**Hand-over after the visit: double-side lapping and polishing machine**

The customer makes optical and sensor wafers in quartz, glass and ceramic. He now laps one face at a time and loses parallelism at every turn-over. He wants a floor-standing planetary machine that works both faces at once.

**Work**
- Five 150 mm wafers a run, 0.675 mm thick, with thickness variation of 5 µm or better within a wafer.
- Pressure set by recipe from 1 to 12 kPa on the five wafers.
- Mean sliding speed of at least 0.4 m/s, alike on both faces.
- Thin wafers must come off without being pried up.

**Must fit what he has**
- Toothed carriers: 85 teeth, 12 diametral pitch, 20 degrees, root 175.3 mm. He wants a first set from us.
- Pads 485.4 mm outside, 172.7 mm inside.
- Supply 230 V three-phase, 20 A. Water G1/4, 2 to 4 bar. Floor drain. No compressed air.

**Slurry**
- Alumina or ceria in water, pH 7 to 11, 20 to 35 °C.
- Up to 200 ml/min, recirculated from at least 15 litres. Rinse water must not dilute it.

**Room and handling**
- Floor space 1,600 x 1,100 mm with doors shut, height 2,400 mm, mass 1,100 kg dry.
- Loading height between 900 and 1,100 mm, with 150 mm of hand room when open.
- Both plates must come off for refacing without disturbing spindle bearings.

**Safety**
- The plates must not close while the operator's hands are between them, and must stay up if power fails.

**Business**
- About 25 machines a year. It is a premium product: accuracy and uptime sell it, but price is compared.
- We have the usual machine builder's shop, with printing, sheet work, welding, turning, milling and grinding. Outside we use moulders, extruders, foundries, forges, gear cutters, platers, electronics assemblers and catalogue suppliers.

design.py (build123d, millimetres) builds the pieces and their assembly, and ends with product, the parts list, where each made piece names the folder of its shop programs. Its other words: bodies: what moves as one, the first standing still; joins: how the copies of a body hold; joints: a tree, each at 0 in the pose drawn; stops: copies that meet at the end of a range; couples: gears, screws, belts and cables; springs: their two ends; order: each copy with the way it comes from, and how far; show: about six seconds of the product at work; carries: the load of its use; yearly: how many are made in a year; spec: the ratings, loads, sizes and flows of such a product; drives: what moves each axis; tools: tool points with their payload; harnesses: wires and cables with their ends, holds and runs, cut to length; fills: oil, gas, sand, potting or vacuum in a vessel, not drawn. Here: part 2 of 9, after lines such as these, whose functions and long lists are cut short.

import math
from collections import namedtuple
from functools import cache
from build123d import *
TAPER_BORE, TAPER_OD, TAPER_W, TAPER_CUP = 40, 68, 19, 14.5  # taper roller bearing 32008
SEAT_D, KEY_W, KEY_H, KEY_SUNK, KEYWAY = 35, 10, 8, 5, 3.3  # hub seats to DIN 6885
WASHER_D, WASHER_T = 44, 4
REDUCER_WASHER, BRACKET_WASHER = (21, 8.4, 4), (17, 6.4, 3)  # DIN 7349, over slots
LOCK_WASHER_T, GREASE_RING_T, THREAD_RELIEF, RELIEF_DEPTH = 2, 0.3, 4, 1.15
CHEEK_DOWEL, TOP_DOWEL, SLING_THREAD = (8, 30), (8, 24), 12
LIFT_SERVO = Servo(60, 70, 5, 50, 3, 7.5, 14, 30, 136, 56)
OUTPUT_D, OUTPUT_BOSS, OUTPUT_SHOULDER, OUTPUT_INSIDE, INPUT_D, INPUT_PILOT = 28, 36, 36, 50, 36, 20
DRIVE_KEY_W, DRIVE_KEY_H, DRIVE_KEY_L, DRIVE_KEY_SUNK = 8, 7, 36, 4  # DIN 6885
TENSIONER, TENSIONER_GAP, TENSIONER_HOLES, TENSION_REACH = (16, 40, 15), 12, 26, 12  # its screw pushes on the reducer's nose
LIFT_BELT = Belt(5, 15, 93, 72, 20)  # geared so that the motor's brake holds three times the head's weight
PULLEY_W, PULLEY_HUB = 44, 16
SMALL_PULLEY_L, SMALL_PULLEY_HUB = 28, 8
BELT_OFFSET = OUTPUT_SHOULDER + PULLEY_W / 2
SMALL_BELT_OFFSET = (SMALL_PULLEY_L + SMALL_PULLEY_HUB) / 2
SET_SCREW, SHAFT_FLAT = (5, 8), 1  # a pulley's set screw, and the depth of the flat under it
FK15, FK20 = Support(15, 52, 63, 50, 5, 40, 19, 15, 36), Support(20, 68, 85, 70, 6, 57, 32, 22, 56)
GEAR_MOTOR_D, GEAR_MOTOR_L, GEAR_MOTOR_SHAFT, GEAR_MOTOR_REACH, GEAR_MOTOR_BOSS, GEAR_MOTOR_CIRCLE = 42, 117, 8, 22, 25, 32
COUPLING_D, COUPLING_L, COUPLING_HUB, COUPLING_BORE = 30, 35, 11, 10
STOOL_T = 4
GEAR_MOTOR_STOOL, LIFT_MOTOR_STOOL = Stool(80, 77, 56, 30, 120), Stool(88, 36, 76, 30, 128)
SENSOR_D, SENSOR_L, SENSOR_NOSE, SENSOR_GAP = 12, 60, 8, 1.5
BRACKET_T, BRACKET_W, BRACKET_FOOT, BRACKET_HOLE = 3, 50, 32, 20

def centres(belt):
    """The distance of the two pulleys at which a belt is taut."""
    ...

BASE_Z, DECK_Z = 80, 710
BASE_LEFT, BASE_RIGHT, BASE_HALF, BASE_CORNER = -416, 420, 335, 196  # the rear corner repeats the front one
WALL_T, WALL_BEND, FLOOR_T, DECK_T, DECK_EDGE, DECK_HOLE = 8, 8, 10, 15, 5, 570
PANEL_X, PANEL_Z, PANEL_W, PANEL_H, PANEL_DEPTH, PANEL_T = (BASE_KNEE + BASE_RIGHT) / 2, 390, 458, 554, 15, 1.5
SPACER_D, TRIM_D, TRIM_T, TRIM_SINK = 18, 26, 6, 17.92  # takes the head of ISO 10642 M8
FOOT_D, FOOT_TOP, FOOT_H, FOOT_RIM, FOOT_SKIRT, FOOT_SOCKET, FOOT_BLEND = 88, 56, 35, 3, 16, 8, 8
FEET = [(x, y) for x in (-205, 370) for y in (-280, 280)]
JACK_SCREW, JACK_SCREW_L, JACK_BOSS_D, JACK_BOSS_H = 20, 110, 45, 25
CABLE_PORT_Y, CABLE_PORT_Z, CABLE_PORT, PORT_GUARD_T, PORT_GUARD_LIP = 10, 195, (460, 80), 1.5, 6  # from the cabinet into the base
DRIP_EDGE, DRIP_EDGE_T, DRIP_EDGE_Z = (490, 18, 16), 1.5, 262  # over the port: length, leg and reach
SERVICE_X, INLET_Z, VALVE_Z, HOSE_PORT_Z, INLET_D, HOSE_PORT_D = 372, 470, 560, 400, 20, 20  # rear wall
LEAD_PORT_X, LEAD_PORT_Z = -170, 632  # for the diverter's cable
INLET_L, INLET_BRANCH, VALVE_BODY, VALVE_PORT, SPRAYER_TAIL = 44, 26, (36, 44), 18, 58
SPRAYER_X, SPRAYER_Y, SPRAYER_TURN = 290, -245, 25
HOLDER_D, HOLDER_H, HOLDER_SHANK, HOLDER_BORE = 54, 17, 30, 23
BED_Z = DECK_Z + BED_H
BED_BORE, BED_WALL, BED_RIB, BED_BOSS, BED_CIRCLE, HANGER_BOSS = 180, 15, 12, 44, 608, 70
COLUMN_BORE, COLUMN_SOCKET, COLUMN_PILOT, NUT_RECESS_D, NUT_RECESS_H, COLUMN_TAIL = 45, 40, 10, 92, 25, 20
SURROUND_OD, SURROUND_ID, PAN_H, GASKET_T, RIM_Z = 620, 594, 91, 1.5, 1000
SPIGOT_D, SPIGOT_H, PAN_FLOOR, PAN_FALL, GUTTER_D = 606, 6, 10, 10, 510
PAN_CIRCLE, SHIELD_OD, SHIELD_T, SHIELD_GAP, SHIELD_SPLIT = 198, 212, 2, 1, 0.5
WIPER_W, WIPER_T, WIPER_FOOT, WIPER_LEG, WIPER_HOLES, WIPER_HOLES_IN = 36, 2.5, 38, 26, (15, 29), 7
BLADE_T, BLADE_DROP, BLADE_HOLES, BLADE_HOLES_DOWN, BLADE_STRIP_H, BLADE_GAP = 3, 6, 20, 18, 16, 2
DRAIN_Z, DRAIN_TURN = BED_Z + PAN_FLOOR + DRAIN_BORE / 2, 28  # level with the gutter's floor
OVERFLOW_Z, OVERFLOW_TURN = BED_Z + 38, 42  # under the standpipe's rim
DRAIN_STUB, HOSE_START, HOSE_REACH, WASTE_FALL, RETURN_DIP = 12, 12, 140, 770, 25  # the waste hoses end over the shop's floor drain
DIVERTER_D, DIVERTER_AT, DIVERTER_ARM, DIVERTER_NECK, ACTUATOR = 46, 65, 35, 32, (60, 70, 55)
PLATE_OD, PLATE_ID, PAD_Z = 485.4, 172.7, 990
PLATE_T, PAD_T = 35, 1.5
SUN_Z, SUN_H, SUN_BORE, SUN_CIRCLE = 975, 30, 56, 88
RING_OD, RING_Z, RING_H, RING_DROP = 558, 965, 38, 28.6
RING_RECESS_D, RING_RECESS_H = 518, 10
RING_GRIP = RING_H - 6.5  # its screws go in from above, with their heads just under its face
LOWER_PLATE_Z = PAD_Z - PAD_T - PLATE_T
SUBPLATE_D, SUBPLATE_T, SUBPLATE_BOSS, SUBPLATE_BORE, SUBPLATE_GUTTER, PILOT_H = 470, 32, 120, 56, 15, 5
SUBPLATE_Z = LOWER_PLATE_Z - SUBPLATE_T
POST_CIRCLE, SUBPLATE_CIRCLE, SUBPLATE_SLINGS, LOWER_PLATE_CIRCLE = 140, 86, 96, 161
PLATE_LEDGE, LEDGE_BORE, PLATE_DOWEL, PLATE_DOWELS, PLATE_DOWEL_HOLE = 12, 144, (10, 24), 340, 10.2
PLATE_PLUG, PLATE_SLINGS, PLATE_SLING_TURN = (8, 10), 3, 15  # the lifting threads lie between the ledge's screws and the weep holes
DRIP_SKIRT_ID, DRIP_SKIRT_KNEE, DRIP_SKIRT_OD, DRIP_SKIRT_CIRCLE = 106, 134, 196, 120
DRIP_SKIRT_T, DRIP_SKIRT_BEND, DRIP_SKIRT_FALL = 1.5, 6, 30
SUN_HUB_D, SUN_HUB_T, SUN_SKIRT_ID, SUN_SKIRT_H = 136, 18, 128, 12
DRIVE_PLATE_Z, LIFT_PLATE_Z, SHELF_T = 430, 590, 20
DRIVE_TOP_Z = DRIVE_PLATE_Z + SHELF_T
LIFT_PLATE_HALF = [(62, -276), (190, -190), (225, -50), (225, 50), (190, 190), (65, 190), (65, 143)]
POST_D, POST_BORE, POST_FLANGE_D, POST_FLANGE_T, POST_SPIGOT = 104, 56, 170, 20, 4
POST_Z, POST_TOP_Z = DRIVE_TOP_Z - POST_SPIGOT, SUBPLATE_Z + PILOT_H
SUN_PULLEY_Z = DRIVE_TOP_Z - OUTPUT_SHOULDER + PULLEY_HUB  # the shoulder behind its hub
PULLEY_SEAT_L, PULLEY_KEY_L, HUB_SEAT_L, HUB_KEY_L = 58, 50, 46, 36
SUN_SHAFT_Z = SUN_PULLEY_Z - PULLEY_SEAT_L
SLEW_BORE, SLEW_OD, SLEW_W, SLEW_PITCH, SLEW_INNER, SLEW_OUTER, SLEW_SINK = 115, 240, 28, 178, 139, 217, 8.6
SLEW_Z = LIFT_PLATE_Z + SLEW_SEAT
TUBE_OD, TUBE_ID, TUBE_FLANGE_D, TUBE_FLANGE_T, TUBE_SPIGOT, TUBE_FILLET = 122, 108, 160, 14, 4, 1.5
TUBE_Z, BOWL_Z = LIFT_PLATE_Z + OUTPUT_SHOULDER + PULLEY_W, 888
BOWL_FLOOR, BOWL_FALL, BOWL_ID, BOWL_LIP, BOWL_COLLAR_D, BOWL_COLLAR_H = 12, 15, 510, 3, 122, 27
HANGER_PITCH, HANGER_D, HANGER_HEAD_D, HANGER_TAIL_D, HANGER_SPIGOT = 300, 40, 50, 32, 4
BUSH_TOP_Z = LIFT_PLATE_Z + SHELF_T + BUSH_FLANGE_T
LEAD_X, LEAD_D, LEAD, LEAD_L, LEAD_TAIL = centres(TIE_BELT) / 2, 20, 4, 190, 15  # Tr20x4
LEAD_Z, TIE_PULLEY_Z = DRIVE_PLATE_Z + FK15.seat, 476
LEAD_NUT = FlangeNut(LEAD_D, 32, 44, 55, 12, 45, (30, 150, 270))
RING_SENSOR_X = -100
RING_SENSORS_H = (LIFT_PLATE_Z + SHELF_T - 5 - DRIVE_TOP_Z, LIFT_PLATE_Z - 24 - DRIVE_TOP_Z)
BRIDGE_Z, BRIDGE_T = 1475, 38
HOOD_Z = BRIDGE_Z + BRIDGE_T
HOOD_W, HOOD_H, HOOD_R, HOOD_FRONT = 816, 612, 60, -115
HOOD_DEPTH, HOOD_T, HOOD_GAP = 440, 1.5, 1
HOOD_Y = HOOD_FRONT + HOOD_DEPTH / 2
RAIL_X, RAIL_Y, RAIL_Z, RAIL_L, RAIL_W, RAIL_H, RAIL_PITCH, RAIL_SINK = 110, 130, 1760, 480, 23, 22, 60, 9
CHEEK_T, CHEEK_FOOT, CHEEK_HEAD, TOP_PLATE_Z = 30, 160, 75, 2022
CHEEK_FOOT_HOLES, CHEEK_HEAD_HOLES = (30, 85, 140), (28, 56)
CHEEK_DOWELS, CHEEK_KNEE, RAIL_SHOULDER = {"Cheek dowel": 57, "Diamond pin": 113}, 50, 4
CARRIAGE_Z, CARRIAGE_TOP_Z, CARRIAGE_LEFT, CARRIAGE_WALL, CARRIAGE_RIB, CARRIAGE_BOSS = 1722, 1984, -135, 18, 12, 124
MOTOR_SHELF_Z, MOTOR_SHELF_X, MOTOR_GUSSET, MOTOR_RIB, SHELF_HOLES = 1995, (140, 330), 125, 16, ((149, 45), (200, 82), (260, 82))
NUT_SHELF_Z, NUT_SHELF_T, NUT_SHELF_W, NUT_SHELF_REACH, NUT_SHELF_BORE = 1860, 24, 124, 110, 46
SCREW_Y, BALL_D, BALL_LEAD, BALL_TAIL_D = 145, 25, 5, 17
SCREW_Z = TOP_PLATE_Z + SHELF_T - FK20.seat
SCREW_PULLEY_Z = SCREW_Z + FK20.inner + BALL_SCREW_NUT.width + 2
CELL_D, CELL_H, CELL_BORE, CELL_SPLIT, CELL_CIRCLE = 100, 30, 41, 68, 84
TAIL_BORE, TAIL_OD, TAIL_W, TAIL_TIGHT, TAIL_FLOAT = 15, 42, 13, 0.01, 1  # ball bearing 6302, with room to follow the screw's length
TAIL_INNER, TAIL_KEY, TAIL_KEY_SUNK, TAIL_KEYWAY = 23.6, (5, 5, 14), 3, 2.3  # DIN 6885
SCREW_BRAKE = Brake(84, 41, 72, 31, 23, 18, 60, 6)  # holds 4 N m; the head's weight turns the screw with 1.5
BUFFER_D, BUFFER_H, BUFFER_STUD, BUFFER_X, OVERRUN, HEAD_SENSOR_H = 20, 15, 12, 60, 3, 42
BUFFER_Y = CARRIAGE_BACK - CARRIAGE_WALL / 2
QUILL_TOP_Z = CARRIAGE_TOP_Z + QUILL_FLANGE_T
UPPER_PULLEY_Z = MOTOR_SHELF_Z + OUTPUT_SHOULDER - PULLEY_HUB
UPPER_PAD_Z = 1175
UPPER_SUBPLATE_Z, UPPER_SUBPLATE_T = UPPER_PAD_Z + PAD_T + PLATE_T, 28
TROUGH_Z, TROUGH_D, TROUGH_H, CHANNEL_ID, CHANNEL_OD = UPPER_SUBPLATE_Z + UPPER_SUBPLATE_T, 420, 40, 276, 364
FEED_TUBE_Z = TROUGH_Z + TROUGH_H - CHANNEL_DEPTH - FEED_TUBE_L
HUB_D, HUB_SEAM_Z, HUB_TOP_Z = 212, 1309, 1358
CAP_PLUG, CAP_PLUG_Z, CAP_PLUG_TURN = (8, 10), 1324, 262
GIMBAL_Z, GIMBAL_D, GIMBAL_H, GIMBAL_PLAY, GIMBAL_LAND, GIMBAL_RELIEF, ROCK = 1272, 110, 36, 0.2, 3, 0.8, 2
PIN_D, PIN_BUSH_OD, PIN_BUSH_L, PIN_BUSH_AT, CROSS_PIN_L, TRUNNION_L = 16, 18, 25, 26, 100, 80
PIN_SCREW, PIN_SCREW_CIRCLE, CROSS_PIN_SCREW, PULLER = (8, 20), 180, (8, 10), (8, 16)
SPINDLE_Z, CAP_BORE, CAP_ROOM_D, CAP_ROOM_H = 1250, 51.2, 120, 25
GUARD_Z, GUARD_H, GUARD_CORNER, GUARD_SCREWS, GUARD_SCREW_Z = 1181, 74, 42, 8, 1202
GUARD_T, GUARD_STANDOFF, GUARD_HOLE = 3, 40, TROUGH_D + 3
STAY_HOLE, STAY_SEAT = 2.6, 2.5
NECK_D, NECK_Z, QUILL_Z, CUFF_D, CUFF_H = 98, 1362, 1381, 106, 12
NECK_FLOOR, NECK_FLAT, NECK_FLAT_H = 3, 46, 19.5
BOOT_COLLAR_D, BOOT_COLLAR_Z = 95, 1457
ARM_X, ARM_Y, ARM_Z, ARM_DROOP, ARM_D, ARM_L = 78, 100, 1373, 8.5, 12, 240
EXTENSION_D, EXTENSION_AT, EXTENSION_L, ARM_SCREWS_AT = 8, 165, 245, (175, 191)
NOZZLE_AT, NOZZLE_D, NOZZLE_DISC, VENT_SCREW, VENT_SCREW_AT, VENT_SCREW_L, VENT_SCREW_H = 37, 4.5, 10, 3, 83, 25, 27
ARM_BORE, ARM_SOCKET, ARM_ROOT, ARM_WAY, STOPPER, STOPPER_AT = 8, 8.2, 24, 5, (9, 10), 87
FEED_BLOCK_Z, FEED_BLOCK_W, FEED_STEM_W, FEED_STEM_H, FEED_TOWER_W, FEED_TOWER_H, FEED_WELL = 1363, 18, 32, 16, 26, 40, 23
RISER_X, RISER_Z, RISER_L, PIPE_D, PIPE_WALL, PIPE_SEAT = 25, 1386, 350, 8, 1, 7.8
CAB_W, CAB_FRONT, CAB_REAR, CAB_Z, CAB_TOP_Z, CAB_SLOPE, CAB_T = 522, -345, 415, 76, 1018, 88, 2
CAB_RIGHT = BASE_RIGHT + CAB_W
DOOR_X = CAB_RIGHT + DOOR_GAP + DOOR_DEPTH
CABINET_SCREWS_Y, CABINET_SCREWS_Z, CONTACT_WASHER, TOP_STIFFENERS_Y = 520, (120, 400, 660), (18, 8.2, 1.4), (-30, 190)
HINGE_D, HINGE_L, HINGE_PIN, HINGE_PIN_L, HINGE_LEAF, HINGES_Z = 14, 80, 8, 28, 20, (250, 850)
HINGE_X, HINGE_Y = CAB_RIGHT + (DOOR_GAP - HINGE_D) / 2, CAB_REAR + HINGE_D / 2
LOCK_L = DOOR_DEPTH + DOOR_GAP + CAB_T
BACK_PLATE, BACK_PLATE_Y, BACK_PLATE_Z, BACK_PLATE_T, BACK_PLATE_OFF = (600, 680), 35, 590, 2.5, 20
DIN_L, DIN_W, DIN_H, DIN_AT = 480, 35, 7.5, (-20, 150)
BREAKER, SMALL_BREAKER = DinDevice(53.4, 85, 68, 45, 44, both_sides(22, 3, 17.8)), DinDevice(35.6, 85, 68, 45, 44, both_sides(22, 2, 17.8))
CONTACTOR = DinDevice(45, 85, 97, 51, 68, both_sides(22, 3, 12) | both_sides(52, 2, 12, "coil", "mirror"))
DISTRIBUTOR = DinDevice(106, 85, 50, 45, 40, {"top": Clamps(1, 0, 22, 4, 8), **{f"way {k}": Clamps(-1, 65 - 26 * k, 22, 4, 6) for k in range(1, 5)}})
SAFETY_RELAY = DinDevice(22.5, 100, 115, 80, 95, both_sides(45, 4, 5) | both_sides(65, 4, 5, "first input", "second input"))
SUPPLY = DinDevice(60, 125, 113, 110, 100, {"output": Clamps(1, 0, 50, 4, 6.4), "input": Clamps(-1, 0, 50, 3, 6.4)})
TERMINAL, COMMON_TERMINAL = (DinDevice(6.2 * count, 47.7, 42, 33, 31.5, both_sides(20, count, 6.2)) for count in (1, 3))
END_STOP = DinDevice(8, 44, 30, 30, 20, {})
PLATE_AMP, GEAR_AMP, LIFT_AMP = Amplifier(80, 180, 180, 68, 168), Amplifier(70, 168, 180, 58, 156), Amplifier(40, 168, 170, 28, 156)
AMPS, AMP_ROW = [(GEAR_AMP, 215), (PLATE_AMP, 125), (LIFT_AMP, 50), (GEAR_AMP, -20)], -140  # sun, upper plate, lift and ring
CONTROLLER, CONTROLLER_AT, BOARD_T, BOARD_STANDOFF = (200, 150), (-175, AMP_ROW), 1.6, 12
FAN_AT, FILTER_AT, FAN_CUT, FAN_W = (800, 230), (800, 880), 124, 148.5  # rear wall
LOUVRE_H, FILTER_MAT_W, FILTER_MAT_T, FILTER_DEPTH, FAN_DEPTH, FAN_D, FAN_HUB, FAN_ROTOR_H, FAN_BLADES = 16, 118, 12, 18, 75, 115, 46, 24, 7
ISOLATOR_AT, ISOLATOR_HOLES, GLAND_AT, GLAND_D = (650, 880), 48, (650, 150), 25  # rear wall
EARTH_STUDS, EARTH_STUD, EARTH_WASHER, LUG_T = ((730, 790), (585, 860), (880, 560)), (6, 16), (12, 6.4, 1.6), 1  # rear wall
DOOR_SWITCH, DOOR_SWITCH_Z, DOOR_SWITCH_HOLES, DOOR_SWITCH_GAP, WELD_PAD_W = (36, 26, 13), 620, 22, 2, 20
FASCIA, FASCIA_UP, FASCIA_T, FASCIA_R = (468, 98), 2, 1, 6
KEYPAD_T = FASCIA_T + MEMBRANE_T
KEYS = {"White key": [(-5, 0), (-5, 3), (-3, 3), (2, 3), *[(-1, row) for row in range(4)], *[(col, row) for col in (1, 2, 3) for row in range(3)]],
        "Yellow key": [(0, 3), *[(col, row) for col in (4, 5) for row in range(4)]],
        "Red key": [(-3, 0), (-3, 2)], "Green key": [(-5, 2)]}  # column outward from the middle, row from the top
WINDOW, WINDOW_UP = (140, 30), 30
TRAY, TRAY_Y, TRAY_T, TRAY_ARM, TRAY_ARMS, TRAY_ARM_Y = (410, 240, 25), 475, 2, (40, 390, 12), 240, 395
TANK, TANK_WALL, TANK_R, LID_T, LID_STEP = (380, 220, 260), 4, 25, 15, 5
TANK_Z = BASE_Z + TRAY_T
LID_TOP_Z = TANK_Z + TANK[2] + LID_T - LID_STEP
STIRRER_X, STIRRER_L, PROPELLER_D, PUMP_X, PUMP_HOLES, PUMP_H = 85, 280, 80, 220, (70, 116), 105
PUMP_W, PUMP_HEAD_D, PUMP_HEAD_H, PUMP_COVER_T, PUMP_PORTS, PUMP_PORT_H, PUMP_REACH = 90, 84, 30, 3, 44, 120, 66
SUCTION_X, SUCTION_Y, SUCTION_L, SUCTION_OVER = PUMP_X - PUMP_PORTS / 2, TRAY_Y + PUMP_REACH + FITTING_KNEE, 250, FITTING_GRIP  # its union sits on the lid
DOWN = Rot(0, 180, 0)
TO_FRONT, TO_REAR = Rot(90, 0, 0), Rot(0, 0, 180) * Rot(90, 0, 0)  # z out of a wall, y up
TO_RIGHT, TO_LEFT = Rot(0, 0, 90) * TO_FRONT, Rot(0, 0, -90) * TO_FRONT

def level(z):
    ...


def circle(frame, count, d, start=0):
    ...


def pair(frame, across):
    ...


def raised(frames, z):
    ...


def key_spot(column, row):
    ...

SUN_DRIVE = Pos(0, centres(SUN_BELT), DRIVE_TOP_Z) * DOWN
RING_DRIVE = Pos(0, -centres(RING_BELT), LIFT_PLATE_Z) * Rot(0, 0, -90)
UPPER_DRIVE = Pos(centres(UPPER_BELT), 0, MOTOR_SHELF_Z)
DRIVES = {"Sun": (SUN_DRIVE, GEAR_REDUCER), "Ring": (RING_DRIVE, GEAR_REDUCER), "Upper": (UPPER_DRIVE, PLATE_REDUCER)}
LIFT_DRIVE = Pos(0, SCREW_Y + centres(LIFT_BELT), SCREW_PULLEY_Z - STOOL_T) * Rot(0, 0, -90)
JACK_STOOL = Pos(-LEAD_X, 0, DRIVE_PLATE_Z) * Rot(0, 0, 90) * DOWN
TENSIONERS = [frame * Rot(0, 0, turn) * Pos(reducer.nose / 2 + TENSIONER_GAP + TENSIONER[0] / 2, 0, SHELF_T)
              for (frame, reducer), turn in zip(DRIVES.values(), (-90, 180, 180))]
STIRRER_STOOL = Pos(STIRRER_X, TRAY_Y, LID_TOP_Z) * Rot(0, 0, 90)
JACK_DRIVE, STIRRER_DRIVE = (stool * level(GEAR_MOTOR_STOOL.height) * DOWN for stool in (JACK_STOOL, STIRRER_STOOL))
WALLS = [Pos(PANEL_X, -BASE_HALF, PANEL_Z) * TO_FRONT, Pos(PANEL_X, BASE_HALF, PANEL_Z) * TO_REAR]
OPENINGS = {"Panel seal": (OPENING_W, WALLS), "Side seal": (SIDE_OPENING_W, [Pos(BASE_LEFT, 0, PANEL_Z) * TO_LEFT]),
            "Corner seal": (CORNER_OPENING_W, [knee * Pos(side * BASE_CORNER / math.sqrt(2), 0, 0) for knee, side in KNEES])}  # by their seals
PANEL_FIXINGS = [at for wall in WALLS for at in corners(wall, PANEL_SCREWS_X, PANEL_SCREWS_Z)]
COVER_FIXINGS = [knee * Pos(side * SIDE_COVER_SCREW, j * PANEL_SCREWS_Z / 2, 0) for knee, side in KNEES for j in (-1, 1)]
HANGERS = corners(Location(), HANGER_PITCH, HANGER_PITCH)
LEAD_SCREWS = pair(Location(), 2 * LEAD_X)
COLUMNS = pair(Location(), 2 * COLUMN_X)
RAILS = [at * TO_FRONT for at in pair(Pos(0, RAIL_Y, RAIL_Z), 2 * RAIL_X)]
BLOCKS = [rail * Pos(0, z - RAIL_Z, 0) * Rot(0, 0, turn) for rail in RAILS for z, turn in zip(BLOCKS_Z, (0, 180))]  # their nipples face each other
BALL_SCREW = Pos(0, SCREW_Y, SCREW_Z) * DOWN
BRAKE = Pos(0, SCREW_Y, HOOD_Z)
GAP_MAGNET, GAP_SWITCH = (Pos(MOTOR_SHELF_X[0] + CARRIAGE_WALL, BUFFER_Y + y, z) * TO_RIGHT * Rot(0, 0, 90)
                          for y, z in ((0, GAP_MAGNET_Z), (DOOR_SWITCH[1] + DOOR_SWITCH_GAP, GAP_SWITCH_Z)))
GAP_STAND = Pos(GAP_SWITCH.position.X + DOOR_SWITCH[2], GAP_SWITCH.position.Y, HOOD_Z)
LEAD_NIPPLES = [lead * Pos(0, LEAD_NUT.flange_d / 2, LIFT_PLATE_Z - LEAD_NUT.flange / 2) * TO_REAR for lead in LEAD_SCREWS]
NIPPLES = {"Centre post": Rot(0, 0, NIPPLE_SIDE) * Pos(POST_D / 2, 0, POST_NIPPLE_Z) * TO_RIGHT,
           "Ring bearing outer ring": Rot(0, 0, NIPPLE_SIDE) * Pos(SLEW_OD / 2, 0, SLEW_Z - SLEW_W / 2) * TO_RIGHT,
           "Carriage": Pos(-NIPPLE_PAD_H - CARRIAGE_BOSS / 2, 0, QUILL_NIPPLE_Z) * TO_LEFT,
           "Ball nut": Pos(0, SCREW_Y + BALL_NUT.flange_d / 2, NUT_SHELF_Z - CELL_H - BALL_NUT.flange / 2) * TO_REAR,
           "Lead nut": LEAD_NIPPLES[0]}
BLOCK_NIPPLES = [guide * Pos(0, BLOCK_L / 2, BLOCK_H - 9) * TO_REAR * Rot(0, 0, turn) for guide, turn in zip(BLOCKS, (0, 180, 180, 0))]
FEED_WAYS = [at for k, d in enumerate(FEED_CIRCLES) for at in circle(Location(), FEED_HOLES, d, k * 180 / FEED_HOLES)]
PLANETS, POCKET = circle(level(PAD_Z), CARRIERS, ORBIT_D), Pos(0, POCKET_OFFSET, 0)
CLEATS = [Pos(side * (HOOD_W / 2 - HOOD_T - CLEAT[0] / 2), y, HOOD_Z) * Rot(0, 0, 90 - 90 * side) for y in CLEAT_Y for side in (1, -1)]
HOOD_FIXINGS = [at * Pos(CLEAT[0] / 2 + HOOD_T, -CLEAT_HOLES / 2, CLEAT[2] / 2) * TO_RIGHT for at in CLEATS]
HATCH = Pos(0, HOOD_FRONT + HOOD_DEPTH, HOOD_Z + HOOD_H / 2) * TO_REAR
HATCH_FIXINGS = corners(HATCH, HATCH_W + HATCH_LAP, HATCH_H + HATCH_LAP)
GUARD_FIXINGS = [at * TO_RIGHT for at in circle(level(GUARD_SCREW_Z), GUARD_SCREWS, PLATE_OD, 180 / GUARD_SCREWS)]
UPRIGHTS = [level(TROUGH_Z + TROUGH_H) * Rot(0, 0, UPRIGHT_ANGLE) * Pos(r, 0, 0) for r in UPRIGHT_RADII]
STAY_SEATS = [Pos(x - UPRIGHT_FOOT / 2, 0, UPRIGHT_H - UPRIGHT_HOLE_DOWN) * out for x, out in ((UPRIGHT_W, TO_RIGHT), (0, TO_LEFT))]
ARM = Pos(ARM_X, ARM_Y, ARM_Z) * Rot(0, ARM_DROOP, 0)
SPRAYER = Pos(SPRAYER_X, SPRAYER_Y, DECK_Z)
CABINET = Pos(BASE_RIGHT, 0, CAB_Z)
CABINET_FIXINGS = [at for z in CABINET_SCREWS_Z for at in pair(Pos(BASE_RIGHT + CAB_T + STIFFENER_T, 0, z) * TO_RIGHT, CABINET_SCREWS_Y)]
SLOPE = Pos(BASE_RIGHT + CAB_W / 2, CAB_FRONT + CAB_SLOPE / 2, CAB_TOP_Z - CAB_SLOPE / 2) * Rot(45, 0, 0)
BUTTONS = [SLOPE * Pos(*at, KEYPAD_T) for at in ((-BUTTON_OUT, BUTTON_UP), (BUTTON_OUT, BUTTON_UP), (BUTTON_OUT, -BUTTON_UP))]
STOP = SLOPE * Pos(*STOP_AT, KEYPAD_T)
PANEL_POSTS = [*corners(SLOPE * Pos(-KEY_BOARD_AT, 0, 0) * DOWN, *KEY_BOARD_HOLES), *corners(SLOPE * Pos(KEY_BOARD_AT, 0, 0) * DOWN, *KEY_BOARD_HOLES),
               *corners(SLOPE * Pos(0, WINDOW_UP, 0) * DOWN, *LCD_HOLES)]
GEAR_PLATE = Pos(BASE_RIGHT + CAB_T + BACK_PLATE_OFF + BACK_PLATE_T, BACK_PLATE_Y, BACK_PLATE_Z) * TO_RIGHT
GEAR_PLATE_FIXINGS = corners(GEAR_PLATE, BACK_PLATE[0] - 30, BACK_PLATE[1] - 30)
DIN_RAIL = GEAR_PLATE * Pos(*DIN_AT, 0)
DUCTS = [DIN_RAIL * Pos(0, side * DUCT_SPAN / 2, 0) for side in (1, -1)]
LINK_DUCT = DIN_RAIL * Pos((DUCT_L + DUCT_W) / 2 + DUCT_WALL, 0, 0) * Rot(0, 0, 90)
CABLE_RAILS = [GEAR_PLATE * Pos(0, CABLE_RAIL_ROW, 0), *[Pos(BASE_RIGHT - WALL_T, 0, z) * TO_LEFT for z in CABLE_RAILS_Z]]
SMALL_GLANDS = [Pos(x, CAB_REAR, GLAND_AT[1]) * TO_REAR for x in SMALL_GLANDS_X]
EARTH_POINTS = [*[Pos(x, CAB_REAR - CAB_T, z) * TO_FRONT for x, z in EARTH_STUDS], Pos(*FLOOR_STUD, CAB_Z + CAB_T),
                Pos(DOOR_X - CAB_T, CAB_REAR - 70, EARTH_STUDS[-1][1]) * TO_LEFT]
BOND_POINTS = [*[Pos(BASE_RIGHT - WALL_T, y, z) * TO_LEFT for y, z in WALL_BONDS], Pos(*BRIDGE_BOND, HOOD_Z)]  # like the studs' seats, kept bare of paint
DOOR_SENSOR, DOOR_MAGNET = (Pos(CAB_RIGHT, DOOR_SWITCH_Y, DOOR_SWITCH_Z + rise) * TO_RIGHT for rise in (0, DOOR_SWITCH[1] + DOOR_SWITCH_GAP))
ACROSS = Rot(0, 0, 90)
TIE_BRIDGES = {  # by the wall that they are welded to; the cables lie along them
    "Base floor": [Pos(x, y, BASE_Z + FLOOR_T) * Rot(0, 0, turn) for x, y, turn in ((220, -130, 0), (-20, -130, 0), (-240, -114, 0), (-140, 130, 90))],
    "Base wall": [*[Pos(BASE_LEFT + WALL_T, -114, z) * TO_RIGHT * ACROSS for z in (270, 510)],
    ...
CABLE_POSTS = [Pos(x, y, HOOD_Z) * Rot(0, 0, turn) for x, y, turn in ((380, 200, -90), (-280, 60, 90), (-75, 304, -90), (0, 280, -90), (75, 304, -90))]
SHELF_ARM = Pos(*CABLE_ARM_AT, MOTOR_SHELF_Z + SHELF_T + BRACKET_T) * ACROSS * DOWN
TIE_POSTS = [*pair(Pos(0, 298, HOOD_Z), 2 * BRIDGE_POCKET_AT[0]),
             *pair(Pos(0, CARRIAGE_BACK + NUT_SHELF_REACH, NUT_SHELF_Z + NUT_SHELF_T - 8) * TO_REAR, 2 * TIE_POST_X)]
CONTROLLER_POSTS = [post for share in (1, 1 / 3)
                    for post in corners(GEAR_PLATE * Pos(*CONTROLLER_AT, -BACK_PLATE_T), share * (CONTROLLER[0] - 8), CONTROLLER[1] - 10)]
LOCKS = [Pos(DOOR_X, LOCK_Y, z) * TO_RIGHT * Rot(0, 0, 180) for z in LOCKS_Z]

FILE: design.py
ISOLATOR, FAN, FILTER, GLAND = (Pos(x, CAB_REAR, z) * TO_REAR for x, z in (ISOLATOR_AT, FAN_AT, FILTER_AT, GLAND_AT))
INLET, VALVE, HOSE_PORT = (Pos(SERVICE_X, BASE_HALF, z) * TO_REAR for z in (INLET_Z, VALVE_Z, HOSE_PORT_Z))
LEAD_PORT = Pos(LEAD_PORT_X, BASE_HALF, LEAD_PORT_Z) * TO_REAR
VALVE_OUTLET, VALVE_WATER, VALVE_SLURRY = (level(VALVE_PORT) * side * level(across / 2 + 10)  # on the valve
                                           for side, across in ((TO_REAR, VALVE_BODY[1]), (TO_FRONT, VALVE_BODY[1]), (TO_LEFT, VALVE_BODY[0])))
HEAD_BRACKETS = [Pos(CARRIAGE_LEFT - SENSOR_GAP - SENSOR_NOSE, BUFFER_Y, z) * turn for z, turn in ((HOOD_Z, Rot(0, 0, 180)), (TOP_PLATE_Z, DOWN))]
RING_BRACKET = Pos(RING_SENSOR_X, LIFT_PLATE_HALF[4][1] + SENSOR_GAP + SENSOR_NOSE, DRIVE_TOP_Z) * Rot(0, 0, 90)
HEAD_SENSORS = [at * Pos(-SENSOR_NOSE, 0, HEAD_SENSOR_H) * TO_LEFT for at in HEAD_BRACKETS]
RING_SENSORS = [RING_BRACKET * Pos(-SENSOR_NOSE, 0, h) * TO_LEFT for h in RING_SENSORS_H]
PUMP = Pos(PUMP_X, TRAY_Y, LID_TOP_Z)
DRAIN, OVERFLOW = (Rot(0, 0, turn) * Pos(0, SURROUND_OD / 2, z) * TO_REAR for turn, z in ((DRAIN_TURN, DRAIN_Z), (OVERFLOW_TURN, OVERFLOW_Z)))
DIVERTER_OUTLETS = [level(DIVERTER_AT) * Rot(0, turn, 0) * level(DIVERTER_ARM) for turn in (-90, 0)]  # on the valve: to the tank, and to waste
BARBS = [*[DRAIN * outlet for outlet in DIVERTER_OUTLETS], OVERFLOW]
RETURN_FALL = DRAIN_Z - LID_TOP_Z + RETURN_DIP
HOSE_ENDS = [barb * Pos(0, -fall, HOSE_START + HOSE_REACH) * Rot(-90, 0, 0) for barb, fall in zip(BARBS, (RETURN_FALL, WASTE_FALL, WASTE_FALL))]  # z up
WIPER = Pos(-(GUTTER_D + WIPER_W) / 2 - 1, 0, BOWL_Z - BOWL_FALL) * ACROSS * DOWN  # y leads outward
BLADE = WIPER * level(BLADE_HOLES_DOWN) * TO_LEFT
BEARING_ENDS = [level(POST_Z) * DOWN, level(QUILL_TOP_Z)]
PULLEY_SHOULDERS = [level(SUN_PULLEY_Z) * Rot(180, 0, 0), level(UPPER_PULLEY_Z)]
SHAFT_ENDS = [level(SUN_Z + SUN_H), level(SUN_PULLEY_Z - PULLEY_HUB - PULLEY_W) * DOWN, level(UPPER_PULLEY_Z + PULLEY_HUB + PULLEY_W),
              *raised([SUN_DRIVE, RING_DRIVE, UPPER_DRIVE], OUTPUT_SHOULDER + PULLEY_W)]
SMALL_PULLEYS = [(Pos(0, SCREW_Y, SCREW_PULLEY_Z), BALL_TAIL_D), (LIFT_DRIVE * level(STOOL_T), LIFT_SERVO.shaft),
                 *[(at, LEAD_D) for at in raised(LEAD_SCREWS, TIE_PULLEY_Z)]]

PLACES = {
    # base
    "Foot": [Pos(x, y, 0) for x, y in FEET],  # shipped loose
    "Jack screw": [Pos(x, y, FOOT_H - FOOT_SOCKET + JACK_SCREW_L) for x, y in FEET],
    "Jack nut": [Pos(x, y, BASE_Z + FLOOR_T + JACK_BOSS_H) for x, y in FEET],
    "Jack boss": [Pos(x, y, BASE_Z + FLOOR_T) for x, y in FEET],
    "Base floor": [level(BASE_Z)], "Base wall": [level(BASE_Z)], "Deck": [level(DECK_Z - DECK_T)],
    "End wall": [Pos(BASE_RIGHT - WALL_T, 0, BASE_Z) * TO_RIGHT],
    "Drip edge": [Pos(BASE_RIGHT - WALL_T, CABLE_PORT_Y, DRIP_EDGE_Z) * TO_LEFT],
    "Access panel": raised(WALLS, PANEL_DEPTH), "Side cover": [level(PANEL_Z)], **{seal: frames for seal, (_, frames) in OPENINGS.items()},
    "Panel spacer": PANEL_FIXINGS + COVER_FIXINGS, "Trim washer": raised(PANEL_FIXINGS + COVER_FIXINGS, PANEL_DEPTH),
    "Sprayer holder": [SPRAYER], "Sprayer nut": [SPRAYER * level(-DECK_T) * DOWN],
    "Sprayer": [SPRAYER * level(HOLDER_H) * Rot(0, 0, SPRAYER_TURN)],
    "Water inlet": [INLET], "Inlet nut": [INLET * level(-WALL_T) * DOWN], "Rinse valve": [VALVE * level(-WALL_T) * DOWN],
    "Flow regulator": [VALVE * level(-WALL_T) * DOWN * VALVE_WATER],
    "Hose grommet": [HOSE_PORT, LEAD_PORT], "Deck caulk": [Pos(BASE_RIGHT, 0, DECK_Z)],
    # bed and surround
    "Bed": [level(DECK_Z)], "Drain pan": [level(BED_Z)], "Surround gasket": [level(BED_Z + PAN_H)],
    "Splash ring": [level(BED_Z + PAN_H + GASKET_T)], "Tube shield": circle(level(BED_Z + PAN_FLOOR), 2, 0),
    "Drain diverter": [DRAIN], "Drain barb": BARBS, "Drain hose": raised(BARBS[:1], HOSE_START), "Waste hose": raised(BARBS[1:], HOSE_START),
    "Drain clamp": raised(BARBS, 2 * HOSE_START), "Bed caulk": [level(DECK_Z)],
    "Column": raised(COLUMNS, DECK_Z + NUT_RECESS_H - COLUMN_TAIL), "Column caulk": raised(COLUMNS, BED_Z),
    "Column nut": [*[at * level(DECK_Z + NUT_RECESS_H) * DOWN for at in COLUMNS], *raised(COLUMNS, HOOD_Z)],
    # centre post, sun and lower plate
    "Drive plate": [level(DRIVE_PLATE_Z)], "Centre post": [level(POST_Z)], "Sun shaft": [level(SUN_SHAFT_Z)],
    "Hanger": raised(HANGERS, DRIVE_TOP_Z - HANGER_SPIGOT), "Stop sleeve": raised(HANGERS, DRIVE_TOP_Z),
    **dict.fromkeys(("Sun bearing cup", "Sun bearing cone"), [level(POST_TOP_Z - TAPER_W), level(POST_Z + TAPER_W) * DOWN]),
    "Grease ring": BEARING_ENDS, "Shaft nut": raised(BEARING_ENDS, GREASE_RING_T), "Grease nipple": [*NIPPLES.values(), LEAD_NIPPLES[1]],
    **dict.fromkeys(("Support washer", "Shaft pulley"), PULLEY_SHOULDERS),
    "Pulley key": [Pos(SEAT_D / 2 - KEY_SUNK, 0, z) * Rot(0, 90, 0) for z in (SUN_PULLEY_Z - PULLEY_SEAT_L / 2, UPPER_PULLEY_Z + PULLEY_SEAT_L / 2)],
    "Hub key": [Pos(SEAT_D / 2 - KEY_SUNK, 0, SUN_Z - SUN_HUB_T + HUB_SEAT_L / 2) * Rot(0, 90, 0)],
    "End washer": SHAFT_ENDS, "Lock washer": raised(SHAFT_ENDS, WASHER_T), "Shaft seal": [level(LOWER_PLATE_Z) * DOWN, level(NECK_Z + NECK_FLOOR)],
    "Lower subplate": [level(SUBPLATE_Z)], "Lower plate": [level(LOWER_PLATE_Z)], "Lower pad": [level(PAD_Z - PAD_T)],
    "Plate dowel": pair(level(LOWER_PLATE_Z - 2 * PLATE_DOWEL[1] / 3), PLATE_DOWELS), "Drip skirt": [level(SUBPLATE_Z) * DOWN],
    "Plate plug": circle(level(LOWER_PLATE_Z + PLATE_LEDGE), PLATE_SLINGS, LOWER_PLATE_CIRCLE, PLATE_SLING_TURN),
    "Sun hub": [level(SUN_Z - SUN_HUB_T)], "Sun gear": [level(SUN_Z)],
    "Carrier": PLANETS, "Wafer": [at * POCKET for at in PLANETS],
    "Sun belt": [level(DRIVE_TOP_Z - BELT_OFFSET) * Rot(0, 0, 90)],
    "Drive pulley": raised([SUN_DRIVE, RING_DRIVE, UPPER_DRIVE], OUTPUT_SHOULDER),
    "Drive key": [frame * Pos(OUTPUT_D / 2 - DRIVE_KEY_SUNK, 0, BELT_OFFSET - 1) * Rot(0, 90, 0) for frame, _ in DRIVES.values()],
    "Tension block": TENSIONERS, "Tension nut": [at * Pos(TENSIONER[0] / 2, 0, TENSIONER[2] / 2) * TO_RIGHT for at in TENSIONERS],
    # ring and its lift
    "Lift plate": [level(LIFT_PLATE_Z)], "Guide bush": raised(HANGERS, BUSH_TOP_Z),
    **dict.fromkeys(("Ring bearing outer ring", "Ring bearing inner ring"), [level(SLEW_Z) * DOWN]),
    "Ring pulley": [level(LIFT_PLATE_Z)], "Ring tube": [level(TUBE_Z)], "Ring bowl": [level(BOWL_Z)], "Ring gear": [level(RING_Z)],
    "Wiper holder": [WIPER], "Wiper blade": [BLADE], "Wiper strip": [BLADE * level(BLADE_T)],
    "Ring belt": [level(LIFT_PLATE_Z + BELT_OFFSET) * Rot(0, 0, -90)],
    **dict.fromkeys(("Lead screw", "Lead support", "Lead support bearing"), raised(LEAD_SCREWS, LEAD_Z)),
    "Lead nut": raised(LEAD_SCREWS, LIFT_PLATE_Z), "Tie pulley": raised(LEAD_SCREWS, TIE_PULLEY_Z),
    "Lead lock nut": [at * level(LEAD_Z - FK15.inner) * DOWN for at in LEAD_SCREWS],
    "Tie belt": [Pos(-LEAD_X, 0, TIE_PULLEY_Z + SMALL_BELT_OFFSET)],
    "Gear motor bracket": [JACK_STOOL, STIRRER_STOOL], "Coupling": [JACK_DRIVE * level(GEAR_MOTOR_REACH - COUPLING_HUB)],
    **dict.fromkeys(("Ring lift motor", "Ring lift motor shaft"), [JACK_DRIVE]),
    "Ring sensor bracket": [RING_BRACKET], "Ring sensor": RING_SENSORS, "Ring sensor nut": raised(RING_SENSORS, -SENSOR_NOSE),
    # bridge, head and hood
    "Bridge": [level(BRIDGE_Z)], "Cheek": pair(Pos(0, RAIL_Y, HOOD_Z), 2 * RAIL_X), "Top plate": [level(TOP_PLATE_Z)],
    **{name: pair(Pos(0, RAIL_Y + y, HOOD_Z - CHEEK_DOWEL[1] / 2), 2 * RAIL_X) for name, y in CHEEK_DOWELS.items()},
    "Top dowel": pair(Pos(0, RAIL_Y + sum(CHEEK_HEAD_HOLES) / 2, TOP_PLATE_Z - TOP_DOWEL[1] / 2), 2 * RAIL_X), "Block nipple": BLOCK_NIPPLES,
    "Guide rail": RAILS, "Guide block": BLOCKS, "Carriage": [level(CARRIAGE_Z)], "Quill": [level(QUILL_Z)], "Spindle": [level(SPINDLE_Z)],
    **dict.fromkeys(("Spindle bearing cup", "Spindle bearing cone"), [level(QUILL_Z + TAPER_W) * DOWN, level(QUILL_TOP_Z - TAPER_W)]),
    "Motor shelf": [level(MOTOR_SHELF_Z)], "Upper belt": [level(MOTOR_SHELF_Z + BELT_OFFSET)],
    **dict.fromkeys(("Ball screw", "Screw support", "Screw support bearing"), [BALL_SCREW]),
    "Screw lock nut": [Pos(0, SCREW_Y, SCREW_Z + FK20.inner)],
    **dict.fromkeys(("Ball nut", "Load cell"), [Pos(0, SCREW_Y, NUT_SHELF_Z - CELL_H)]),
    **dict.fromkeys(("Tail bearing outer ring", "Tail bearing inner ring"), [Pos(0, SCREW_Y, HOOD_Z - TAIL_W)]),
    "Screw brake": [BRAKE], "Screw brake rotor": [BRAKE], "Brake key": [BRAKE * Pos(TAIL_BORE / 2 - TAIL_KEY_SUNK, 0, SCREW_BRAKE.hub_l / 2) * Rot(0, 90, 0)],
    "Gap magnet": [GAP_MAGNET], "Gap switch": [GAP_SWITCH], "Gap switch bracket": [GAP_STAND],
    "Screw pulley": [SMALL_PULLEYS[0][0]], "Lift pulley": [SMALL_PULLEYS[1][0]],
    "Pulley set screw": [at * Pos(0, hole / 2 - SHAFT_FLAT + SET_SCREW[1], SMALL_PULLEY_HUB / 2) * TO_REAR for at, hole in SMALL_PULLEYS],
    "Lift belt": [Pos(0, SCREW_Y, SCREW_PULLEY_Z + SMALL_BELT_OFFSET) * Rot(0, 0, 90)],
    **dict.fromkeys(("Lift motor", "Lift motor shaft"), [LIFT_DRIVE]),
    "Lift motor bracket": [Pos(0, SCREW_Y + centres(LIFT_BELT), TOP_PLATE_Z + SHELF_T)],
    "Buffer": [*pair(Pos(0, BUFFER_Y, HOOD_Z), 2 * BUFFER_X), Pos(-RAIL_X, BUFFER_Y, TOP_PLATE_Z) * DOWN],
    "Head sensor bracket": HEAD_BRACKETS, "Head sensor": HEAD_SENSORS, "Head sensor nut": raised(HEAD_SENSORS, -SENSOR_NOSE),
    "Hood front": [Pos(0, HOOD_Y, HOOD_Z)], "Hood back": [Pos(0, HOOD_Y, HOOD_Z) * Rot(0, 0, 180)],
    "Hood top": [Pos(0, HOOD_Y, HOOD_Z + HOOD_H - HOOD_T)], "Hood cleat": CLEATS, "Hood washer": HOOD_FIXINGS,
    "Hood cover": [HATCH], "Hood cover nut": [at * level(-HOOD_T) * DOWN for at in HATCH_FIXINGS],
    # upper platen, boot and feed arm
    "Boot collar": [level(BOOT_COLLAR_Z)], "Boot": [level(QUILL_Z)], "Quill cap": [level(NECK_Z)],
    "Upper boot clamp": [level(BOOT_COLLAR_Z + 5)], "Lower boot clamp": [level(QUILL_Z) * Rot(0, 0, 30)],
    "Gimbal ring": [level(GIMBAL_Z)], "Gimbal housing": [level(TROUGH_Z)], "Hub cap": [level(HUB_SEAM_Z)],
    "Cap plug": [level(CAP_PLUG_Z) * Rot(0, 0, CAP_PLUG_TURN) * Pos(HUB_D / 2, 0, 0) * TO_RIGHT],
    "Gimbal bush": [at * TO_RIGHT for at in circle(level(GIMBAL_Z), 4, 2 * PIN_BUSH_AT)],
    "Cross pin": [Pos(-CROSS_PIN_L / 2, 0, GIMBAL_Z) * TO_RIGHT],
    "Trunnion pin": [at * TO_RIGHT for at in circle(level(GIMBAL_Z), 2, HUB_D - 2 * TRUNNION_L - 2, 90)],
    "Pin set screw": circle(level(GIMBAL_Z - PIN_D / 2 - PIN_SCREW[1]) * DOWN, 2, PIN_SCREW_CIRCLE, 90),
    "Cross pin screw": [level(GIMBAL_Z - PIN_D / 2 - CROSS_PIN_SCREW[1]) * DOWN], "Feed tube": raised(FEED_WAYS, FEED_TUBE_Z),
    "Upper pad": [level(UPPER_PAD_Z + PAD_T) * DOWN], "Upper plate": [level(UPPER_PAD_Z + PAD_T)],
    "Upper subplate": [level(UPPER_SUBPLATE_Z)], "Slurry trough": [level(TROUGH_Z)], "Upright": UPRIGHTS,
    "Upright stay": [UPRIGHTS[0] * STAY_SEATS[0] * level(-STAY_SEAT)],
    "Plate guard": [level(GUARD_Z + GUARD_H) * DOWN], "Guard standoff": GUARD_FIXINGS,
    "Feed block": [Pos(0, ARM_Y, FEED_BLOCK_Z)], "Feed arm": [ARM * Rot(0, 90, 0)], "Riser pipe": [Pos(RISER_X, ARM_Y, RISER_Z)],
    "Arm extension": [ARM * Pos(EXTENSION_AT, 0, 0) * Rot(0, 90, 0)], "Drip nozzle": [ARM * Pos(NOZZLE_AT, 0, -ARM_BORE / 2) * DOWN],
    "Vent screw": [ARM * Pos(VENT_SCREW_AT, 0, VENT_SCREW_H)], "Arm stopper": [ARM * Pos(STOPPER_AT, 0, 0) * Rot(0, 90, 0)],
    "Arm nut": [*[ARM * Pos(s, 0, -ARM_D / 2) * DOWN for s in ARM_SCREWS_AT], ARM * Pos(VENT_SCREW_AT, 0, ARM_D / 2)],
    # cabinet
    "Cabinet shell": [CABINET], "Cabinet back": [CABINET], "Cabinet side": [CABINET * TO_RIGHT],
    "Side stiffener": [Pos(BASE_RIGHT + CAB_T, (CAB_FRONT + CAB_REAR) / 2, z) * TO_RIGHT for z in CABINET_SCREWS_Z], "Contact washer": CABINET_FIXINGS,
    "Top stiffener": [Pos(BASE_RIGHT + CAB_W / 2, y, CAB_TOP_Z - CAB_T) * DOWN for y in TOP_STIFFENERS_Y],
    "Door frame": [Pos(CAB_RIGHT - CAB_T, 0, CAB_Z) * TO_RIGHT], "Door": [Pos(DOOR_X, 0, CAB_Z) * TO_RIGHT],
    "Door seal": [Pos(CAB_RIGHT, 0, CAB_Z) * TO_RIGHT],
    **dict.fromkeys(("Hinge pin half", "Hinge socket half"), [Pos(HINGE_X, HINGE_Y, z) for z in HINGES_Z]),
    "Lock barrel": LOCKS, "Lock plug": LOCKS, "Lock cam": raised(LOCKS, -LOCK_L), "Lock nut": [at * level(-CAB_T) * DOWN for at in LOCKS],
    "Top mat": [Pos(BASE_RIGHT + CAB_W / 2, (CAB_FRONT + CAB_SLOPE + CAB_REAR) / 2, CAB_TOP_Z)],
    "Fascia": [SLOPE], "Keypad membrane": [SLOPE * level(FASCIA_T)],

    "Display window": [SLOPE * Pos(0, WINDOW_UP, -CAB_T)], "Display": [SLOPE * Pos(0, WINDOW_UP, -BOARD_STANDOFF - BOARD_T)],
    **dict.fromkeys(("Function board", "Number board"), [SLOPE * level(-BOARD_STANDOFF - BOARD_T)]),
    **{name: [SLOPE * key_spot(*spot) * level(-BOARD_STANDOFF) for spot in spots] for name, spots in KEYS.items()},
    "Panel standoff": PANEL_POSTS, "Button barrel": BUTTONS, "Hand button": BUTTONS[:2], "Reset button": BUTTONS[2:],
    "Button contacts": raised(BUTTONS, -KEYPAD_T - CAB_T),
    "Stop legend": [STOP], "Stop barrel": [STOP * level(1)], "Stop button": [STOP * level(1)], "Stop contacts": [STOP * level(-KEYPAD_T - CAB_T)],
    "Mounting plate": [GEAR_PLATE * level(-BACK_PLATE_T)], "Plate boss": raised(GEAR_PLATE_FIXINGS, -BACK_PLATE_T - BACK_PLATE_OFF),
    "Din rail": [DIN_RAIL], "Wire duct": DUCTS, "Duct cover": DUCTS, "Link duct": [LINK_DUCT], "Link duct cover": [LINK_DUCT],
    "Controller standoff": CONTROLLER_POSTS,
    "Controller board": [GEAR_PLATE * Pos(*CONTROLLER_AT, BOARD_STANDOFF - BACK_PLATE_T)],
    **{name: [GEAR_PLATE * Pos(u, AMP_ROW, 0) for kind, u in AMPS if kind is amp]
       for name, amp in (("Upper servo drive", PLATE_AMP), ("Gear servo drive", GEAR_AMP), ("Lift servo drive", LIFT_AMP))},
    "Filter fan": [FAN], "Fan mat": [FAN], "Fan rotor": [FAN * level(7 - FAN_DEPTH)], "Outlet filter": [FILTER], "Outlet mat": [FILTER],
    "Mains gland": [GLAND], "Gland nut": [GLAND * level(-CAB_T) * DOWN],
    **dict.fromkeys(("Isolator plate", "Isolator body", "Isolator knob"), [ISOLATOR]),
    "Small gland": SMALL_GLANDS, "Small gland nut": [at * level(-CAB_T) * DOWN for at in SMALL_GLANDS],
    "Earth stud": raised(EARTH_POINTS, -CAB_T), "Earth washer": EARTH_POINTS + BOND_POINTS, "Earth nut": raised(EARTH_POINTS, EARTH_WASHER[2] + LUG_T),
    "Door switch": [DOOR_SENSOR], "Door switch nut": pair(DOOR_SENSOR * level(-CAB_T) * DOWN, DOOR_SWITCH_HOLES),
    "Door magnet": [DOOR_MAGNET], "Weld pad": [DOOR_MAGNET * level(DOOR_SWITCH[2])],
    # what holds the cables
    "Cable rail": CABLE_RAILS, "Tie bridge": sum(TIE_BRIDGES.values(), []), "Cable post": CABLE_POSTS, "Cable arm": [SHELF_ARM], "Tie post": TIE_POSTS,
    "Port guard": [Pos(BASE_RIGHT - WALL_T, CABLE_PORT_Y, CABLE_PORT_Z) * TO_RIGHT],
    # slurry unit
    "Tank tray": [Pos(PANEL_X, TRAY_Y, BASE_Z) * DOWN], "Tray arm": pair(Pos(PANEL_X, TRAY_ARM_Y, BASE_Z - TRAY_ARM[2]), TRAY_ARMS),
    "Slurry tank": [Pos(PANEL_X, TRAY_Y, TANK_Z)], "Tank lid": [Pos(PANEL_X, TRAY_Y, LID_TOP_Z - LID_T)],
    **dict.fromkeys(("Stirrer motor", "Stirrer motor shaft"), [STIRRER_DRIVE]),
    "Stirrer coupling": [STIRRER_DRIVE * level(GEAR_MOTOR_REACH - COUPLING_HUB)], "Stirrer": [STIRRER_DRIVE * level(GEAR_MOTOR_REACH + 1)],
    **dict.fromkeys(("Pump", "Pump rotor", "Pump tube"), [PUMP]), "Pump cover": [PUMP * level(PUMP_H + PUMP_HEAD_H)],
    **dict.fromkeys(("Suction pipe", "Suction strainer"), [Pos(SUCTION_X, SUCTION_Y, LID_TOP_Z + SUCTION_OVER - SUCTION_L)]),
    "Tube union": [Pos(SUCTION_X, SUCTION_Y, LID_TOP_Z + SUCTION_OVER)],
    "Tube elbow": [*[at * level(PUMP_REACH) * Rot(0, 0, turn) for at, turn in zip(pair(PUMP * level(PUMP_PORT_H) * TO_REAR, PUMP_PORTS), (180, -90))],
                   Pos(RISER_X, ARM_Y, RISER_Z + RISER_L) * Rot(0, 0, 35)],
}
for axis, (frame, reducer) in DRIVES.items():
    PLACES |= dict.fromkeys((f"{axis} reducer", f"{axis} reducer output", f"{axis} reducer input"), [frame])
    PLACES |= dict.fromkeys((f"{axis} motor", f"{axis} motor shaft"), [frame * level(-reducer.length)])
PLACES["Sun motor"] = [PLACES["Sun motor"][0] * ACROSS]  # its sockets face the cabinet

# Switchgear stands side by side on its rail, from the rear to the front
DIN_GEAR = [("End stop", END_STOP), *[("Earth terminal", TERMINAL)] * 3, ("Main breaker", BREAKER), ("Contactor", CONTACTOR),
            ("Distribution block", DISTRIBUTOR),
            ("Control breaker", SMALL_BREAKER), ("Power supply", SUPPLY), *[("Safety relay", SAFETY_RELAY)] * 2, *[("Terminal", TERMINAL)] * 4,
            *[("Common terminal", COMMON_TERMINAL)] * 2, ("End stop", END_STOP)]
DIN_COPIES = {}
edge = sum(device.width for _, device in DIN_GEAR) / 2
for name, device in DIN_GEAR:
    PLACES.setdefault(name, []).append(DIN_RAIL * Pos(edge - device.width / 2, 0, DIN_H))
    DIN_COPIES[f"{name}-{len(PLACES[name])}"] = device
    edge -= device.width

# ================================================================ Screws
# at: the middle of the face under each head, z toward the head; grip: from there to the tapped piece
Screws = namedtuple("Screws", "size length grip at standard", defaults=["ISO4762"])
BUTTON_HEAD, COUNTERSUNK, HEXAGON_HEAD = "ISO7380", "ISO10642", "ISO4017"
REDUCER_GRIP, BRACKET_GRIP = SHELF_T + REDUCER_WASHER[2], STOOL_T + BRACKET_WASHER[2]
SCREWS = {
    "Panel screw": Screws(8, 30, PANEL_DEPTH + TRIM_T, raised(PANEL_FIXINGS, PANEL_DEPTH + TRIM_T), COUNTERSUNK),
    "Cover screw": Screws(8, 30, PANEL_DEPTH + TRIM_T, raised(COVER_FIXINGS, PANEL_DEPTH + TRIM_T), COUNTERSUNK),
    "Guard screw": Screws(5, 10, GUARD_T, raised(GUARD_FIXINGS, GUARD_STANDOFF + GUARD_T), BUTTON_HEAD),
    "Sun gear screw": Screws(10, 35, SUN_H - 11, circle(level(SUN_Z + SUN_H - 11), 4, SUN_CIRCLE, 45)),
    "End screw": Screws(10, 25, LOCK_WASHER_T + WASHER_T + 2, raised(SHAFT_ENDS, WASHER_T + LOCK_WASHER_T)),
    "Arm screw": Screws(3, 16, ARM_D, [ARM * Pos(s, 0, ARM_D / 2) for s in ARM_SCREWS_AT]),
    "Bed screw": Screws(12, 35, DECK_T, circle(level(DECK_Z - DECK_T) * DOWN, 8, BED_CIRCLE, 22.5)),
    "Pan screw": Screws(6, 25, PAN_FLOOR + SHIELD_T, circle(level(BED_Z + PAN_FLOOR + SHIELD_T), 4, PAN_CIRCLE, 45)),
    "Hanger top screw": Screws(16, 60, 30, raised(HANGERS, DECK_Z + PILOT_H + 30)),
    "Hanger foot screw": Screws(16, 40, SHELF_T - HANGER_SPIGOT, [at * level(DRIVE_PLATE_Z) * DOWN for at in HANGERS]),
    "Post screw": Screws(10, 35, POST_FLANGE_T, circle(level(DRIVE_TOP_Z + POST_FLANGE_T), 6, POST_CIRCLE)),
    "Subplate screw": Screws(8, 35, SUBPLATE_T - PILOT_H - 9, circle(level(LOWER_PLATE_Z - 9), 6, SUBPLATE_CIRCLE)),
    "Lower plate screw": Screws(6, 20, PLATE_LEDGE, circle(level(LOWER_PLATE_Z + PLATE_LEDGE), 6, LOWER_PLATE_CIRCLE)),
    "Drip skirt screw": Screws(4, 8, DRIP_SKIRT_T, circle(level(SUBPLATE_Z - DRIP_SKIRT_T) * DOWN, 4, DRIP_SKIRT_CIRCLE, 45), BUTTON_HEAD),
    "Ring bearing screw": Screws(8, 35, SLEW_W - SLEW_SINK, circle(level(SLEW_Z - SLEW_W + SLEW_SINK) * DOWN, 12, SLEW_OUTER)),
    "Ring pulley screw": Screws(8, 60, 40, circle(level(SLEW_Z + 40), 6, SLEW_INNER)),
    "Tube screw": Screws(8, 30, TUBE_FLANGE_T, circle(level(TUBE_Z + TUBE_FLANGE_T), 6, SLEW_INNER, 30)),
    "Bowl screw": Screws(8, 25, BOWL_FLOOR, circle(level(BOWL_Z + BOWL_FLOOR), 6, SLEW_INNER)),
    "Ring gear screw": Screws(6, 45, RING_GRIP, circle(level(RING_Z + RING_GRIP), 8, (RING_OD + RING_RECESS_D) / 2, 22.5)),
    "Wiper screw": Screws(5, 16, WIPER_T, [WIPER * Pos(x, -WIPER_HOLES_IN, WIPER_T) for x in WIPER_HOLES]),
    "Blade screw": Screws(4, 14, BLADE_T + 2 * WIPER_T, pair(BLADE * level(BLADE_T + WIPER_T), BLADE_HOLES), BUTTON_HEAD),
    "Tension screw": Screws(6, TENSION_REACH + TENSIONER[0] + TENSIONER_GAP, TENSION_REACH, raised(PLACES["Tension nut"], TENSION_REACH), HEXAGON_HEAD),
    "Tension block screw": Screws(6, 30, TENSIONER[2],
                                  [at for block in TENSIONERS for at in pair(block * level(TENSIONER[2]) * Rot(0, 0, 90), TENSIONER_HOLES)]),
    "Lead support screw": Screws(5, 25, FK15.flange,
                                 [at for lead in LEAD_SCREWS for at in circle(lead * level(DRIVE_PLATE_Z - FK15.flange) * DOWN, 4, FK15.circle, 45)]),
    "Lead nut screw": Screws(6, 25, LEAD_NUT.flange, [lead * Rot(0, 0, a) * Pos(LEAD_NUT.circle / 2, 0, LIFT_PLATE_Z - LEAD_NUT.flange) * DOWN
                                                      for lead in LEAD_SCREWS for a in LEAD_NUT.holes]),
    "Gear motor screw": Screws(4, 10, STOOL_T,
                               [at for drive in (JACK_DRIVE, STIRRER_DRIVE) for at in circle(drive * level(STOOL_T), 4, GEAR_MOTOR_CIRCLE, 45)]),
    "Gear bracket screw": Screws(6, 16, STOOL_T, [at for stool in (JACK_STOOL, STIRRER_STOOL) for at in pair(stool * level(STOOL_T), GEAR_MOTOR_STOOL.holes)]),
    "Ring sensor screw": Screws(6, 16, BRACKET_T, pair(RING_BRACKET * Pos(BRACKET_HOLE, 0, BRACKET_T) * Rot(0, 0, 90), BRACKET_W - 18)),
